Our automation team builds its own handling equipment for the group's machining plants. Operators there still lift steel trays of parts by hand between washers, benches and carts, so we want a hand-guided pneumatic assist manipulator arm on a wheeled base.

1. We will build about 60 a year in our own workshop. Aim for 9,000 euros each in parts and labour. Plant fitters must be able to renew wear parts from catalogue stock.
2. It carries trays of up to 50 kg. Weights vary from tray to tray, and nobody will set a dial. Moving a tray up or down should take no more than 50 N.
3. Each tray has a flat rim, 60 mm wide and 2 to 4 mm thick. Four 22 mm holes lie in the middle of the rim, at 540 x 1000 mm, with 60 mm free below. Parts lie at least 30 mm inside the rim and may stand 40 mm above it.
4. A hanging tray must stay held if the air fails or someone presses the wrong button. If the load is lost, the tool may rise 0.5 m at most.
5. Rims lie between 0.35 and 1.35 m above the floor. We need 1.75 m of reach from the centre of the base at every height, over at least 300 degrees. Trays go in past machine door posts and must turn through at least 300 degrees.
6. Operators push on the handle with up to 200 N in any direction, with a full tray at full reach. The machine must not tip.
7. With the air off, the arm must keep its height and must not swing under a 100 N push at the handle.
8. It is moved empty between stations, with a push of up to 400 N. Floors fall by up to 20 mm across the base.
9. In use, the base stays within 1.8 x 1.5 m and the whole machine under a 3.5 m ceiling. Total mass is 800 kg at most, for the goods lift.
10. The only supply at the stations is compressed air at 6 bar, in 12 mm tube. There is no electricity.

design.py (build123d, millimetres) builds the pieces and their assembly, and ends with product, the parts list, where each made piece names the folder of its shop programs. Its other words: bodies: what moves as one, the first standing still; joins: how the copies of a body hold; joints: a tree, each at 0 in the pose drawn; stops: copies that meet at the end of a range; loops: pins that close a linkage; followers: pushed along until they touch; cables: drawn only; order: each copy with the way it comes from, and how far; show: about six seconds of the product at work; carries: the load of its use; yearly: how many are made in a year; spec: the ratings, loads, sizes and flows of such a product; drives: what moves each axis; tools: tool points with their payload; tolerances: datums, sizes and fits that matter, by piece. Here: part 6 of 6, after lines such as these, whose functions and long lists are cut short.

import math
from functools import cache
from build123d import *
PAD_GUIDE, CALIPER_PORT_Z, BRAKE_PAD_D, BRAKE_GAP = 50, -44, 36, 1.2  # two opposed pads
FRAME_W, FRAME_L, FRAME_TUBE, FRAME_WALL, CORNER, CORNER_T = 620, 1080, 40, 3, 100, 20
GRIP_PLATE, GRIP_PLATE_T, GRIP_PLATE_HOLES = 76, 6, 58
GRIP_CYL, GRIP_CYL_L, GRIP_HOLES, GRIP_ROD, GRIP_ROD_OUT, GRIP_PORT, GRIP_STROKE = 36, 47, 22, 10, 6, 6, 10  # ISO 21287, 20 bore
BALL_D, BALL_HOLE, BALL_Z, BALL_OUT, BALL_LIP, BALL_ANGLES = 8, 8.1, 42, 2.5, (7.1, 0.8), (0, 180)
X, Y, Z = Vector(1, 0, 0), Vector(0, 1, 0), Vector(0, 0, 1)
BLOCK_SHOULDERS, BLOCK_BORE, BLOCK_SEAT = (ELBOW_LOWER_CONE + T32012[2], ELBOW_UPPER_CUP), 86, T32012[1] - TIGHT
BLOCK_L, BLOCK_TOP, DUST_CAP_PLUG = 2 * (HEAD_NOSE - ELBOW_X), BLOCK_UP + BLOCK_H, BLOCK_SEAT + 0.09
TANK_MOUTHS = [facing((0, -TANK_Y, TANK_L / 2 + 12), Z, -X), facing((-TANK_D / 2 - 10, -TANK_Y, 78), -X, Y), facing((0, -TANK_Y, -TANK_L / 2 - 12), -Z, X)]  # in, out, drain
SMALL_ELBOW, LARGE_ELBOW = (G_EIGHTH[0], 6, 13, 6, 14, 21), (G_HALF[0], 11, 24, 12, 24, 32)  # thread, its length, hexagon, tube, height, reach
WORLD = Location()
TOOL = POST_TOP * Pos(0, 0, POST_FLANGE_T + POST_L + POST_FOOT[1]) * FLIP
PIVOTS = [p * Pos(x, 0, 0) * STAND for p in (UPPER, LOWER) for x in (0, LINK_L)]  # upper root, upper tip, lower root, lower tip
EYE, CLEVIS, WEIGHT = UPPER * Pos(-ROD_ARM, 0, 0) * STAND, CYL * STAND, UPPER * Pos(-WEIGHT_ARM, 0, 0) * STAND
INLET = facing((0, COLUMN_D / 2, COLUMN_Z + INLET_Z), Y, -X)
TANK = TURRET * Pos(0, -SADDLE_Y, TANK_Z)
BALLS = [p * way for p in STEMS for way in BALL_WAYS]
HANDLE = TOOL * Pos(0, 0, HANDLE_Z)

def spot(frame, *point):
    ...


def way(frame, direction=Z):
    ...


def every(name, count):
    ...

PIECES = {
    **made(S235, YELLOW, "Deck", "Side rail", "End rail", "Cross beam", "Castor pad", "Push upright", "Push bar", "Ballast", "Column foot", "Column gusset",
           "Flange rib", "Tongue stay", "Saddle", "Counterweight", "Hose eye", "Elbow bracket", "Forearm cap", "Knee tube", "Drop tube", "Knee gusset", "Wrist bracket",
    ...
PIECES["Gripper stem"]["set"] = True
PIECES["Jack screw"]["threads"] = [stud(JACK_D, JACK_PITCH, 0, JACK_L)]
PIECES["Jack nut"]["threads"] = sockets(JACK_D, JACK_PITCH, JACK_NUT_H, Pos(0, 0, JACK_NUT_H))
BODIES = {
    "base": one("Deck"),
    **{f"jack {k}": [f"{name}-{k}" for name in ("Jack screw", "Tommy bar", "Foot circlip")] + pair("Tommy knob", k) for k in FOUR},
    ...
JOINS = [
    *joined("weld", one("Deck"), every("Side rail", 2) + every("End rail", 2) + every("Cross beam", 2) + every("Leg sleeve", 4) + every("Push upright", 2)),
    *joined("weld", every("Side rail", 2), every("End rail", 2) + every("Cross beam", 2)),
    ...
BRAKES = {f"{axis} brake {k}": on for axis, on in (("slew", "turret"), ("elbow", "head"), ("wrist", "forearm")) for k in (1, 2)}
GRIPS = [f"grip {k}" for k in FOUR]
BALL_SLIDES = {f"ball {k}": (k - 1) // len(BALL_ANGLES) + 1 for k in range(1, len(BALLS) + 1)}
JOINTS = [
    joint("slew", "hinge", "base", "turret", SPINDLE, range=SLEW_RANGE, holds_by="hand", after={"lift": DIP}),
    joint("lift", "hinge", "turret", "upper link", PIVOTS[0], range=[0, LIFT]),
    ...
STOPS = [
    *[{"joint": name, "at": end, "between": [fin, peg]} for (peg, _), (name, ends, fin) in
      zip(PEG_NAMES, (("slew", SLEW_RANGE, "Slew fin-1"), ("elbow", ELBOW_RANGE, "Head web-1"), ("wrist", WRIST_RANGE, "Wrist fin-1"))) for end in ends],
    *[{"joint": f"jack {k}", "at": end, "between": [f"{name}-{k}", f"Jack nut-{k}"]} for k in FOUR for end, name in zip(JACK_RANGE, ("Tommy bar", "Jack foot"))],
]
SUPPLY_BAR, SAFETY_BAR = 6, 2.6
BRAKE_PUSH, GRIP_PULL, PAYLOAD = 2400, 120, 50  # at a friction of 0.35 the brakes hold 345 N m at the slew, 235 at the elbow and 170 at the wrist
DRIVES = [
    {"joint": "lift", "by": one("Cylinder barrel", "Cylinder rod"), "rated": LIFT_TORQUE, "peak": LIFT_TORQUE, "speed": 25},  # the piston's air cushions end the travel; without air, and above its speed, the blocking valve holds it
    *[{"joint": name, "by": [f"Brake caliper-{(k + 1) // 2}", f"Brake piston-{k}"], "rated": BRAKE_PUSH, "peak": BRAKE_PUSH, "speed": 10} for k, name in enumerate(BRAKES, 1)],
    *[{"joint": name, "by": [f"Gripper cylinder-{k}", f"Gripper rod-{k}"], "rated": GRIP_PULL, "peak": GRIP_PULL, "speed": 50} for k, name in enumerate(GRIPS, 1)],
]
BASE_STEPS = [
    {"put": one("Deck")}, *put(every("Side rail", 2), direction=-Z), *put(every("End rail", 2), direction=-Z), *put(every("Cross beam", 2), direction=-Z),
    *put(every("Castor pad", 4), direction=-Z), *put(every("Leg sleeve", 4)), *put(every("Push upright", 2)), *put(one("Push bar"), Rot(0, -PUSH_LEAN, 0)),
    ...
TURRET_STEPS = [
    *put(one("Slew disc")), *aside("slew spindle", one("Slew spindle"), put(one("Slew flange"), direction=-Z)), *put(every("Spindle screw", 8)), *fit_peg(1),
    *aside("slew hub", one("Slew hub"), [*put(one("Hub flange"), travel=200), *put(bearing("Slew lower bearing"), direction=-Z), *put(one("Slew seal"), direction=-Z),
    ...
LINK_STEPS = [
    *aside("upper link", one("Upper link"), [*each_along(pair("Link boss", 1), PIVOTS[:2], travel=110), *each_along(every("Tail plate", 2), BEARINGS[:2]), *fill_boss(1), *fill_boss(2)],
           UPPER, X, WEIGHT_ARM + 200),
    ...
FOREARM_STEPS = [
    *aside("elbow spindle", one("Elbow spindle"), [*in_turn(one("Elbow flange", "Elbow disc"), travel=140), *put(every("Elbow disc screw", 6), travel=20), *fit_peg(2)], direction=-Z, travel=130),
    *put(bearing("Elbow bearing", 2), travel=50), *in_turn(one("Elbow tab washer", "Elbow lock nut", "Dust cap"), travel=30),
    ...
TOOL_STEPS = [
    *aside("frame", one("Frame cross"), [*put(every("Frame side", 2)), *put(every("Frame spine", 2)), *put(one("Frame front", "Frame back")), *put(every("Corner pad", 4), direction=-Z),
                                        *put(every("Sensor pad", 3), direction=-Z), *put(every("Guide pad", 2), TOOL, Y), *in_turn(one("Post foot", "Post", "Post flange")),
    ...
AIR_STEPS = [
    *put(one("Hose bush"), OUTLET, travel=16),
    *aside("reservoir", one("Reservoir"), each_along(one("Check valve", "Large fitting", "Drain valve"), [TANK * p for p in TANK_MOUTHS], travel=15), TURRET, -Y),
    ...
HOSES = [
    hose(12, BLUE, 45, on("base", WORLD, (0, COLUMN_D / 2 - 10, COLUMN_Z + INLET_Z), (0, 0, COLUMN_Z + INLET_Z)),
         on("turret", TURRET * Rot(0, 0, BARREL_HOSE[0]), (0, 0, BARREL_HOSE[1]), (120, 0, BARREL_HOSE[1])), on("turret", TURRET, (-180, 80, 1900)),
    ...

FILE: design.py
ELBOW_MOUTH = (LARGE_ELBOW[5] - 3, 0, LARGE_ELBOW[4])
TOOL_POINT = spot(TOOL, 0, 0, -FRAME_TUBE - CORNER_T - GRIP_PLATE_T - GRIP_CYL_L - BALL_Z)
product = {
    "name": "Mobile pneumatic assist manipulator",
    "yearly": 60,
    "pieces": PIECES,
    "bodies": BODIES,
    "joins": JOINS,
    "joints": JOINTS,
    "stops": STOPS,
    "loops": [{"between": ["head", "lower link"], "at": spot(PIVOTS[3]), "axis": way(PIVOTS[3])}, {"between": ["ram", "upper link"], "at": spot(EYE), "axis": way(EYE)}],
    "drives": DRIVES,
    "tools": [{"on": "Post foot-1", "at": TOOL_POINT, "payload_kg": PAYLOAD}],  # midway between the four stems
    "followers": [{"joint": name, "between": [f"Lock ball-{j}", f"Gripper mandrel-{k}"], "toward": -1} for j, (name, k) in enumerate(BALL_SLIDES.items(), 1)],
    "carries": [{"on": every("Lock ball", len(BALLS)), "newtons": round(9.81 * PAYLOAD)}],
    "cables": HOSES,
    "order": BASE_STEPS + TURRET_STEPS + LINK_STEPS + FOREARM_STEPS + TOOL_STEPS + AIR_STEPS,
    "show": [
        {"move": {name: GRIP_STROKE for name in GRIPS}, "seconds": 0.3},
        {"move": {"lift": 35}, "seconds": 1.4},
        {"move": {"slew": 70, "elbow": 100, "wrist": -90}, "seconds": 1.8},
        {"move": {"lift": 22, **{name: BRAKE_GAP for name in BRAKES}}, "seconds": 0.8},
        {"move": {name: 0 for name in (*GRIPS, *BRAKES)}, "seconds": 0.3},
        {"move": {"lift": 0, "slew": 0, "elbow": 0, "wrist": 0}, "seconds": 1.6},
    ],
    "tolerances": {
        "Dust cap": {"general": "ISO 2768-mK", "features": [{"at": [DUST_CAP_PLUG / 2, 0, -3], "size": "js6"}]},
        "Elbow block": {"general": "ISO 2768-mK", "features": [{"at": [0, 0, BLOCK_TOP - 10], "d": BLOCK_SEAT, "size": "JS6"}]},
    },
    "spec": {
        "grams": 585000,
        "loads": [{"in": "Reservoir-1", "bar": SUPPLY_BAR}, {"in": "Cylinder barrel-1", "bar": SUPPLY_BAR}, {"on": "Handle tube-1", "newtons": 200, "way": way(HANDLE, Y)},
                  {"on": "Push bar-1", "newtons": 400, "way": way(WORLD, X)}],
        "flows": [{"of": "air", "bar": SUPPLY_BAR, "in": spot(INLET, 0, 0, 35), "out": spot(INLET, 0, 0, -8), "bore": 8},
                  {"of": "air", "bar": SUPPLY_BAR, "in": spot(TANK * TANK_MOUTHS[0], *ELBOW_MOUTH), "out": spot(TANK * TANK_MOUTHS[1], *ELBOW_MOUTH), "bore": 8}],
    },
}
